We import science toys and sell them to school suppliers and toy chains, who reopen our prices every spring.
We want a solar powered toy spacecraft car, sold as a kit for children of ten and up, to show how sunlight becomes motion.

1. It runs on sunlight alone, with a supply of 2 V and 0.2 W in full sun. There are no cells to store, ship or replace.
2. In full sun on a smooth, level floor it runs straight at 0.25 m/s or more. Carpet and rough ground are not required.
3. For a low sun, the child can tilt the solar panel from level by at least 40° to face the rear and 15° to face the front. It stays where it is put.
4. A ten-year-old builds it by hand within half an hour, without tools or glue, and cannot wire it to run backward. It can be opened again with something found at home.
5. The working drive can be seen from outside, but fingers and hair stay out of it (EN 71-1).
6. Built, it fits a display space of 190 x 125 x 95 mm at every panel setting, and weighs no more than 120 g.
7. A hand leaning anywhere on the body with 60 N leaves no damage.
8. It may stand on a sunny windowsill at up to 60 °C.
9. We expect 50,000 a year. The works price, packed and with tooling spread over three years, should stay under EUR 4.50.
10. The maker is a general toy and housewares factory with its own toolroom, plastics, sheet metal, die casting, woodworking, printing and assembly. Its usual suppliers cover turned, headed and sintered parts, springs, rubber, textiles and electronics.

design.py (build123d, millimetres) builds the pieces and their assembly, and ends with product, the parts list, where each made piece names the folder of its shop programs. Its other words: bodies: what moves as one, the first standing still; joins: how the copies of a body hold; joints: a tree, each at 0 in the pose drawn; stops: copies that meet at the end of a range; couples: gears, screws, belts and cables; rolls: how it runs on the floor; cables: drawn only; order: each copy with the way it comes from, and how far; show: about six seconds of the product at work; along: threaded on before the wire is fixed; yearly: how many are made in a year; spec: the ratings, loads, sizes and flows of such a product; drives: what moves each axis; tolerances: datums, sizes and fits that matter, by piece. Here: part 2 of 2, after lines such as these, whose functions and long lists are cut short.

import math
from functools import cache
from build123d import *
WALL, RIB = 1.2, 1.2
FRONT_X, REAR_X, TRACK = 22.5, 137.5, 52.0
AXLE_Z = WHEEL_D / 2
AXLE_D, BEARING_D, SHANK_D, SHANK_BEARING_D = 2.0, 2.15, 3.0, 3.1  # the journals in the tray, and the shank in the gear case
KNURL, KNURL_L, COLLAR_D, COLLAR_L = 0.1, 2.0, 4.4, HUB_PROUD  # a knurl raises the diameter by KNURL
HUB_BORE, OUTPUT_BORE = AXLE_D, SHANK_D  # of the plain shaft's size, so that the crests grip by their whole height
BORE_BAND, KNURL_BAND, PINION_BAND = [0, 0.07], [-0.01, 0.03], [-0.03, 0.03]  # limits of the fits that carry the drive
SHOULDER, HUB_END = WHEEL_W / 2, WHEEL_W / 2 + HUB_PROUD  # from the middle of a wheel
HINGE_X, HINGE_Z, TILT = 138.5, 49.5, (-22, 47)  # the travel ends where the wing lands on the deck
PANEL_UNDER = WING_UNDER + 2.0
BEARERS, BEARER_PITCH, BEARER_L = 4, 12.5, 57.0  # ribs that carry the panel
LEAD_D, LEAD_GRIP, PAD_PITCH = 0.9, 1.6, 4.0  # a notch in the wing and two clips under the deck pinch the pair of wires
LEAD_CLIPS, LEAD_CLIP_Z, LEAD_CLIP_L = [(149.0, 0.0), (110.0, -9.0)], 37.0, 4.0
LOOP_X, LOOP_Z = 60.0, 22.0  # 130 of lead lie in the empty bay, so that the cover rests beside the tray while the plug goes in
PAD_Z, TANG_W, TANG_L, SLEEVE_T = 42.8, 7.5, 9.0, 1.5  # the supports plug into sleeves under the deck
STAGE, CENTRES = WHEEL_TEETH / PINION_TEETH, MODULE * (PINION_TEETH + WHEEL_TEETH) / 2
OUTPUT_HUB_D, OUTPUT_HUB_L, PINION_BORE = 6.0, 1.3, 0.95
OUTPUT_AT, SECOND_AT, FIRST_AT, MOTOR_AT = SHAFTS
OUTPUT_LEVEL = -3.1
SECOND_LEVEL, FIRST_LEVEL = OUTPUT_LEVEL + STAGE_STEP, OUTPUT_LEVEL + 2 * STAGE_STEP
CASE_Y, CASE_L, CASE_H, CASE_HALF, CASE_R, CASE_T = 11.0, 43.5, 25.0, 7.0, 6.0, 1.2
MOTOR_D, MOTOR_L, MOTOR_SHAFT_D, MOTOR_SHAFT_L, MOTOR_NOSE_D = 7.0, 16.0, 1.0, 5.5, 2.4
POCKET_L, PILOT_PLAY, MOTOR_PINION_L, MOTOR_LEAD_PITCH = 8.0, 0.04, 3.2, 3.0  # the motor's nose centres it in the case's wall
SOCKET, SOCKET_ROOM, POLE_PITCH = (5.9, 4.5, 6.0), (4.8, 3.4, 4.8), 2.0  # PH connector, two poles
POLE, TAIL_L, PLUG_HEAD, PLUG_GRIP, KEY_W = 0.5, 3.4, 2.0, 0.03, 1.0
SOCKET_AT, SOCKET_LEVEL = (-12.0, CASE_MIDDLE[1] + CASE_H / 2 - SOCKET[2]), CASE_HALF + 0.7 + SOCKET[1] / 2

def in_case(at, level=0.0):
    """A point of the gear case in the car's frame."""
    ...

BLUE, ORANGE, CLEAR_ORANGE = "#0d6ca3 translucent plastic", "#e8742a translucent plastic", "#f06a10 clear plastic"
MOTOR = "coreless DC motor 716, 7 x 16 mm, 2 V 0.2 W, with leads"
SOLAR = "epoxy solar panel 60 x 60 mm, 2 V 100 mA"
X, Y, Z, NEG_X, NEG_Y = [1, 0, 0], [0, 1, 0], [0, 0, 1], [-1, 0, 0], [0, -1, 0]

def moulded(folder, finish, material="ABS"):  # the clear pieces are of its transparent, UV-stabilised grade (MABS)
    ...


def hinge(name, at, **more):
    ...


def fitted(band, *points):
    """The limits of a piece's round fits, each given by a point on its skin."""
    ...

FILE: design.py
def panel_lead(side, finish):
    """From the plug round the bay, aft through the first clip, round the tail through the second, up through deck and wing, and through the notch to a pad."""
    x, y, z = in_case(SOCKET_AT, SOCKET_LEVEL)
    (tail_x, tail_y), (bay_x, bay_y) = LEAD_CLIPS
    pair, head = side * LEAD_D / 2, z + SOCKET[2] + PLUG_HEAD
    clip_z, under_panel = LEAD_CLIP_Z + 1.5, HINGE_Z + PANEL_UNDER - 0.5
    return {"d": LEAD_D, "finish": finish, "through": [
        ["hull", [x - side * POLE_PITCH / 2, y, head], Z],
        ["hull", [x - 7, y - pair, head + 5], NEG_X],
        ["hull", [LOOP_X + 10, y + 4 - pair, LOOP_Z], NEG_X],
        ["hull", [LOOP_X + pair, y - 6, LOOP_Z], NEG_Y],
        ["hull", [LOOP_X + 10, y - 16 + pair, LOOP_Z], X],
        ["hull", [bay_x - LEAD_CLIP_L, bay_y + pair, clip_z], X],
        ["hull", [bay_x + LEAD_CLIP_L, bay_y + pair, clip_z], X],
        ["hull", [tail_x + LEAD_CLIP_L / 2, bay_y + pair, clip_z], X],
        ["hull", [tail_x + LEAD_CLIP_L / 2 - bay_y / 2 - pair, bay_y / 2, clip_z], Y],
        ["hull", [tail_x + LEAD_CLIP_L / 2, tail_y - pair, clip_z], NEG_X],
        ["hull", [HINGE_X + 4.5, -pair, clip_z], NEG_X],
        ["hull", [HINGE_X, -pair, PAD_Z], Z],
        ["wing", [HINGE_X - 0.5, -pair, under_panel - 4], Z],
        ["wing", [HINGE_X + 3.5, -pair, under_panel], X],
        ["wing", [HINGE_X + BEARER_PITCH / 2 + RIB, -pair, under_panel], X],
        ["wing", [HINGE_X + BEARER_PITCH, -side * PAD_PITCH / 2, under_panel], X],
    ]}


def motor_lead(side, finish):
    """From the end cap, back along the motor and under the holder to a tail of the socket."""
    x, y, z = in_case(MOTOR_AT, CASE_HALF + MOTOR_L)
    to_x, to_y, foot = in_case(SOCKET_AT, SOCKET_LEVEL)
    off, to_z = side * MOTOR_LEAD_PITCH / 2, foot - TAIL_L + 1 + side * 0.5
    return {"d": 0.6, "finish": finish, "through": [
        ["hull", [x, y, z + off], NEG_Y],
        ["hull", [x + 3.3, y - 3.3, z + off], X],
        ["hull", [x + 6.6, y, z + off], Y],
        ["hull", [x + 6.6, to_y - 4.5, to_z], Y],
        ["hull", [x + 10.5, to_y - 0.55, to_z], X],
        ["hull", [to_x + side * POLE_PITCH / 2, to_y - 0.55, to_z], X],
    ]}


product = {
    "name": "Car",
    "yearly": 50000,
    "pieces": {
        "Tray": moulded("tray", BLUE),
        "Cover": moulded("cover", BLUE),
        "Canopy": moulded("canopy", ORANGE),
        "Wing": moulded("wing", ORANGE),
        "Wing support": moulded("wing_support", BLUE),
        "Wheel": moulded("wheel", "#d8581a plastic"),
        "Gear case": moulded("gear_case", CLEAR_ORANGE),
        "Gear case lid": moulded("gear_case_lid", CLEAR_ORANGE),
        "Pinion": moulded("pinion", "white plastic", "acetal (POM)"),
        "Compound gear": moulded("compound_gear", "white plastic", "acetal (POM)"),
        "Output gear": moulded("output_gear", "white plastic", "acetal (POM)"),
        "Front axle": {"folder": "front_axle", "material": "cold-heading steel C10C", "finish": "nickel"},
        "Rear axle": {"folder": "rear_axle", "material": "cold-heading steel 23MnB4, class 8.8", "finish": "nickel"},  # 60 N over one wheel bends it at 400 MPa
        "Gear pin": {"bought": "ISO2338 1.5x10"},
        "O-ring": {"bought": "ORING 3x1.5"},
        "Motor": {"bought": MOTOR, "finish": "nickel", "material": "steel", "grams": 2.7},
        "Motor shaft": {"bought": MOTOR, "finish": "stainless steel", "material": "steel", "grams": 0.12},
        "Socket": {"bought": "PH 2.0 socket, two poles, 2 A", "finish": "white plastic", "material": "PA6", "grams": 0.15},
        "Plug": {"bought": "PH 2.0 plug, two poles, 2 A, with crimped lead", "finish": "white plastic", "material": "PA6", "grams": 0.15},
        "Solar panel": {"bought": SOLAR, "finish": "#2b2729 plastic", "material": "epoxy", "grams": 12},
        "Panel ribbon": {"bought": SOLAR, "finish": "tin", "material": "copper", "grams": 0.05},
    },
    "bodies": {
        "hull": ["Tray-1"],
        "wing": ["Wing-1", "Solar panel-1", "Panel ribbon-1"],
        "front wheel": ["Wheel-1", "Front axle-1"],
        "rear axle": ["Rear axle-1", "Wheel-2", "Wheel-3", "Output gear-1"],
        "second idler": ["Compound gear-2"],
        "first idler": ["Compound gear-1"],
        "motor rotor": ["Motor shaft-1", "Pinion-1"],
    },
    "joins": [
        ["Cover-1", "Tray-1", "press"],
        ["Canopy-1", "Cover-1", "press"],
        ["Wing support-1", "Cover-1", "press"],
        ["Wing support-2", "Cover-1", "press"],
        ["Wing support-1", "Cover-1", "snap"],
        ["Wing support-2", "Cover-1", "snap"],
        ["Solar panel-1", "Wing-1", "snap"],
        ["Panel ribbon-1", "Solar panel-1", "glue"],  # cast into the panel's resin by its maker
        ["Wheel-1", "Front axle-1", "press"],
        ["Wheel-2", "Rear axle-1", "press"],
        ["Wheel-3", "Rear axle-1", "press"],
        ["Output gear-1", "Rear axle-1", "press"],
        ["Pinion-1", "Motor shaft-1", "press"],
        ["Gear case-1", "Gear case lid-1", "press"],
        ["Motor-1", "Gear case-1", "press"],
        ["Socket-1", "Gear case-1", "press"],
        ["Plug-1", "Socket-1", "press"],  # held by its sprung contacts and friction lock
    ],
    "tolerances": {
        "Wheel": fitted(BORE_BAND, (HUB_BORE / 2, 0, 0)),
        "Output gear": fitted(BORE_BAND, (OUTPUT_BORE / 2, 0, 0)),
        "Pinion": fitted(PINION_BAND, (PINION_BORE / 2, 0, MOTOR_PINION_L / 2)),
        "Rear axle": fitted(
            KNURL_BAND,
            ((SHANK_D + KNURL) / 2, 0, OUTPUT_LEVEL - CASE_Y),
            *(((AXLE_D + KNURL) / 2, 0, side * (TRACK / 2 - SHOULDER + KNURL_L / 2)) for side in (-1, 1)),
        ),
    },
    "joints": [
        hinge("rear axle", [REAR_X, 0, AXLE_Z]),
        hinge("front wheel", [FRONT_X, 0, AXLE_Z]),
        hinge("second idler", in_case(SECOND_AT, SECOND_LEVEL)),
        hinge("first idler", in_case(FIRST_AT, FIRST_LEVEL)),
        hinge("motor rotor", in_case(MOTOR_AT, CASE_HALF)),
        hinge("wing", [HINGE_X, 0, HINGE_Z], range=list(TILT), holds_by=["O-ring-1", "Wing-1"]),
    ],
    "stops": [{"joint": "wing", "at": tilt, "between": ["Wing-1", "Cover-1"]} for tilt in TILT],
    "couples": [
        {"follows": "second idler", "drive": "rear axle", "ratio": -STAGE, "between": ["Compound gear-2", "Output gear-1"]},
        {"follows": "first idler", "drive": "second idler", "ratio": -STAGE, "between": ["Compound gear-1", "Compound gear-2"]},
        {"follows": "motor rotor", "drive": "first idler", "ratio": -STAGE, "between": ["Pinion-1", "Compound gear-1"]},
    ],
    # 0.06 mN m at 8000 rpm through 40.9:1 at 70 % gives 1.7 mN m at 196 rpm, or 0.29 m/s; level ground takes about 0.7.
    # Nothing locks the train: a wheel turned by hand just spins the motor.
    "drives": [{"joint": "rear axle", "by": ["Motor-1", "Motor shaft-1"], "rated": 0.0017, "peak": 0.0034, "speed": 1175}],
    "rolls": {"along": NEG_X, "wheels": [["front wheel", "Wheel-1"], ["rear axle", "Wheel-2", "Wheel-3"]], "driven_by": "rear axle"},
    # One rail: the panel, 2 V at 100 mA in full sun (2.4 V open), which also limits the stall current.
    # Panel pads - red and black 30 AWG lead - keyed PH plug - socket on the gear case - red and blue motor leads - motor.
    # There is no driver, switch, cell or sensor: the car stops in the shade.
    "cables": [panel_lead(1, "red plastic"), panel_lead(-1, "black plastic"), motor_lead(-1, "red plastic"), motor_lead(1, "blue plastic")],
    "order": [
        {"put": ["Tray-1"]},
        # The maker builds the drive in the open half of its case, where each gear is seen and turned into mesh
        {"group": "drive", "steps": [
            {"put": ["Gear case-1"]},
            {"put": ["Motor-1", "Motor shaft-1"], "from": NEG_Y, "travel": 20},
            {"put": ["Socket-1"], "from": Z, "travel": 12},
            {"put": ["Pinion-1"], "from": Y, "travel": 10},
            {"put": ["Gear pin-1", "Gear pin-2"], "from": Y, "travel": 15},
            {"put": ["Compound gear-1"], "from": Y, "travel": 15},
            {"put": ["Compound gear-2"], "from": Y, "travel": 15},
            {"group": "output shaft", "steps": [{"put": ["Rear axle-1"]}, {"put": ["Output gear-1"], "from": NEG_Y, "travel": 55}]},
            {"put": ["@output shaft"], "from": Y, "travel": 55},
            {"put": ["Gear case lid-1"], "from": Y, "travel": 30},
            {"put": ["Wheel-2"], "from": NEG_Y, "travel": 14},
            {"put": ["Wheel-3"], "from": Y, "travel": 14},
        ]},
        {"put": ["@drive"], "from": Z, "travel": 35},
        {"group": "nose wheel", "steps": [{"put": ["Front axle-1"]}, {"put": ["Wheel-1"], "from": NEG_Y, "travel": 14}]},
        {"put": ["@nose wheel"], "from": Z, "travel": 35},
        {"group": "top", "steps": [
            {"put": ["Cover-1"]},
            {"put": ["Canopy-1"], "from": Z, "travel": 12},
            {"group": "tail wing", "steps": [
                {"put": ["Wing-1"]},
                {"put": ["Solar panel-1", "Panel ribbon-1"], "from": Z, "travel": 10},
                {"put": ["O-ring-1"], "from": Y, "travel": 6},
                {"put": ["O-ring-2"], "from": NEG_Y, "travel": 6},
                {"put": ["Wing support-1"], "from": Y, "travel": 8},
                {"put": ["Wing support-2"], "from": NEG_Y, "travel": 8},
            ]},
            {"put": ["@tail wing"], "from": Z, "travel": 15},
        ]},
        {"put": ["Plug-1"], "from": Z, "travel": 10},  # it hangs on the lead's free length, while the top lies beside the tray
        {"put": ["@top"], "from": Z, "travel": 25},
    ],
    "show": [
        {"move": {"wing": TILT[0]}, "seconds": 0.8},
        {"move": {"wing": 30}, "seconds": 1.4},
        {"move": {"rear axle": -1440}, "seconds": 3, "steady": True},
        {"move": {"wing": 0}, "seconds": 0.8},
    ],
    # The mass is an estimate
    "spec": {"size": [170, 110, None], "grams": 90, "volts": 2, "watts": 0.2},
}
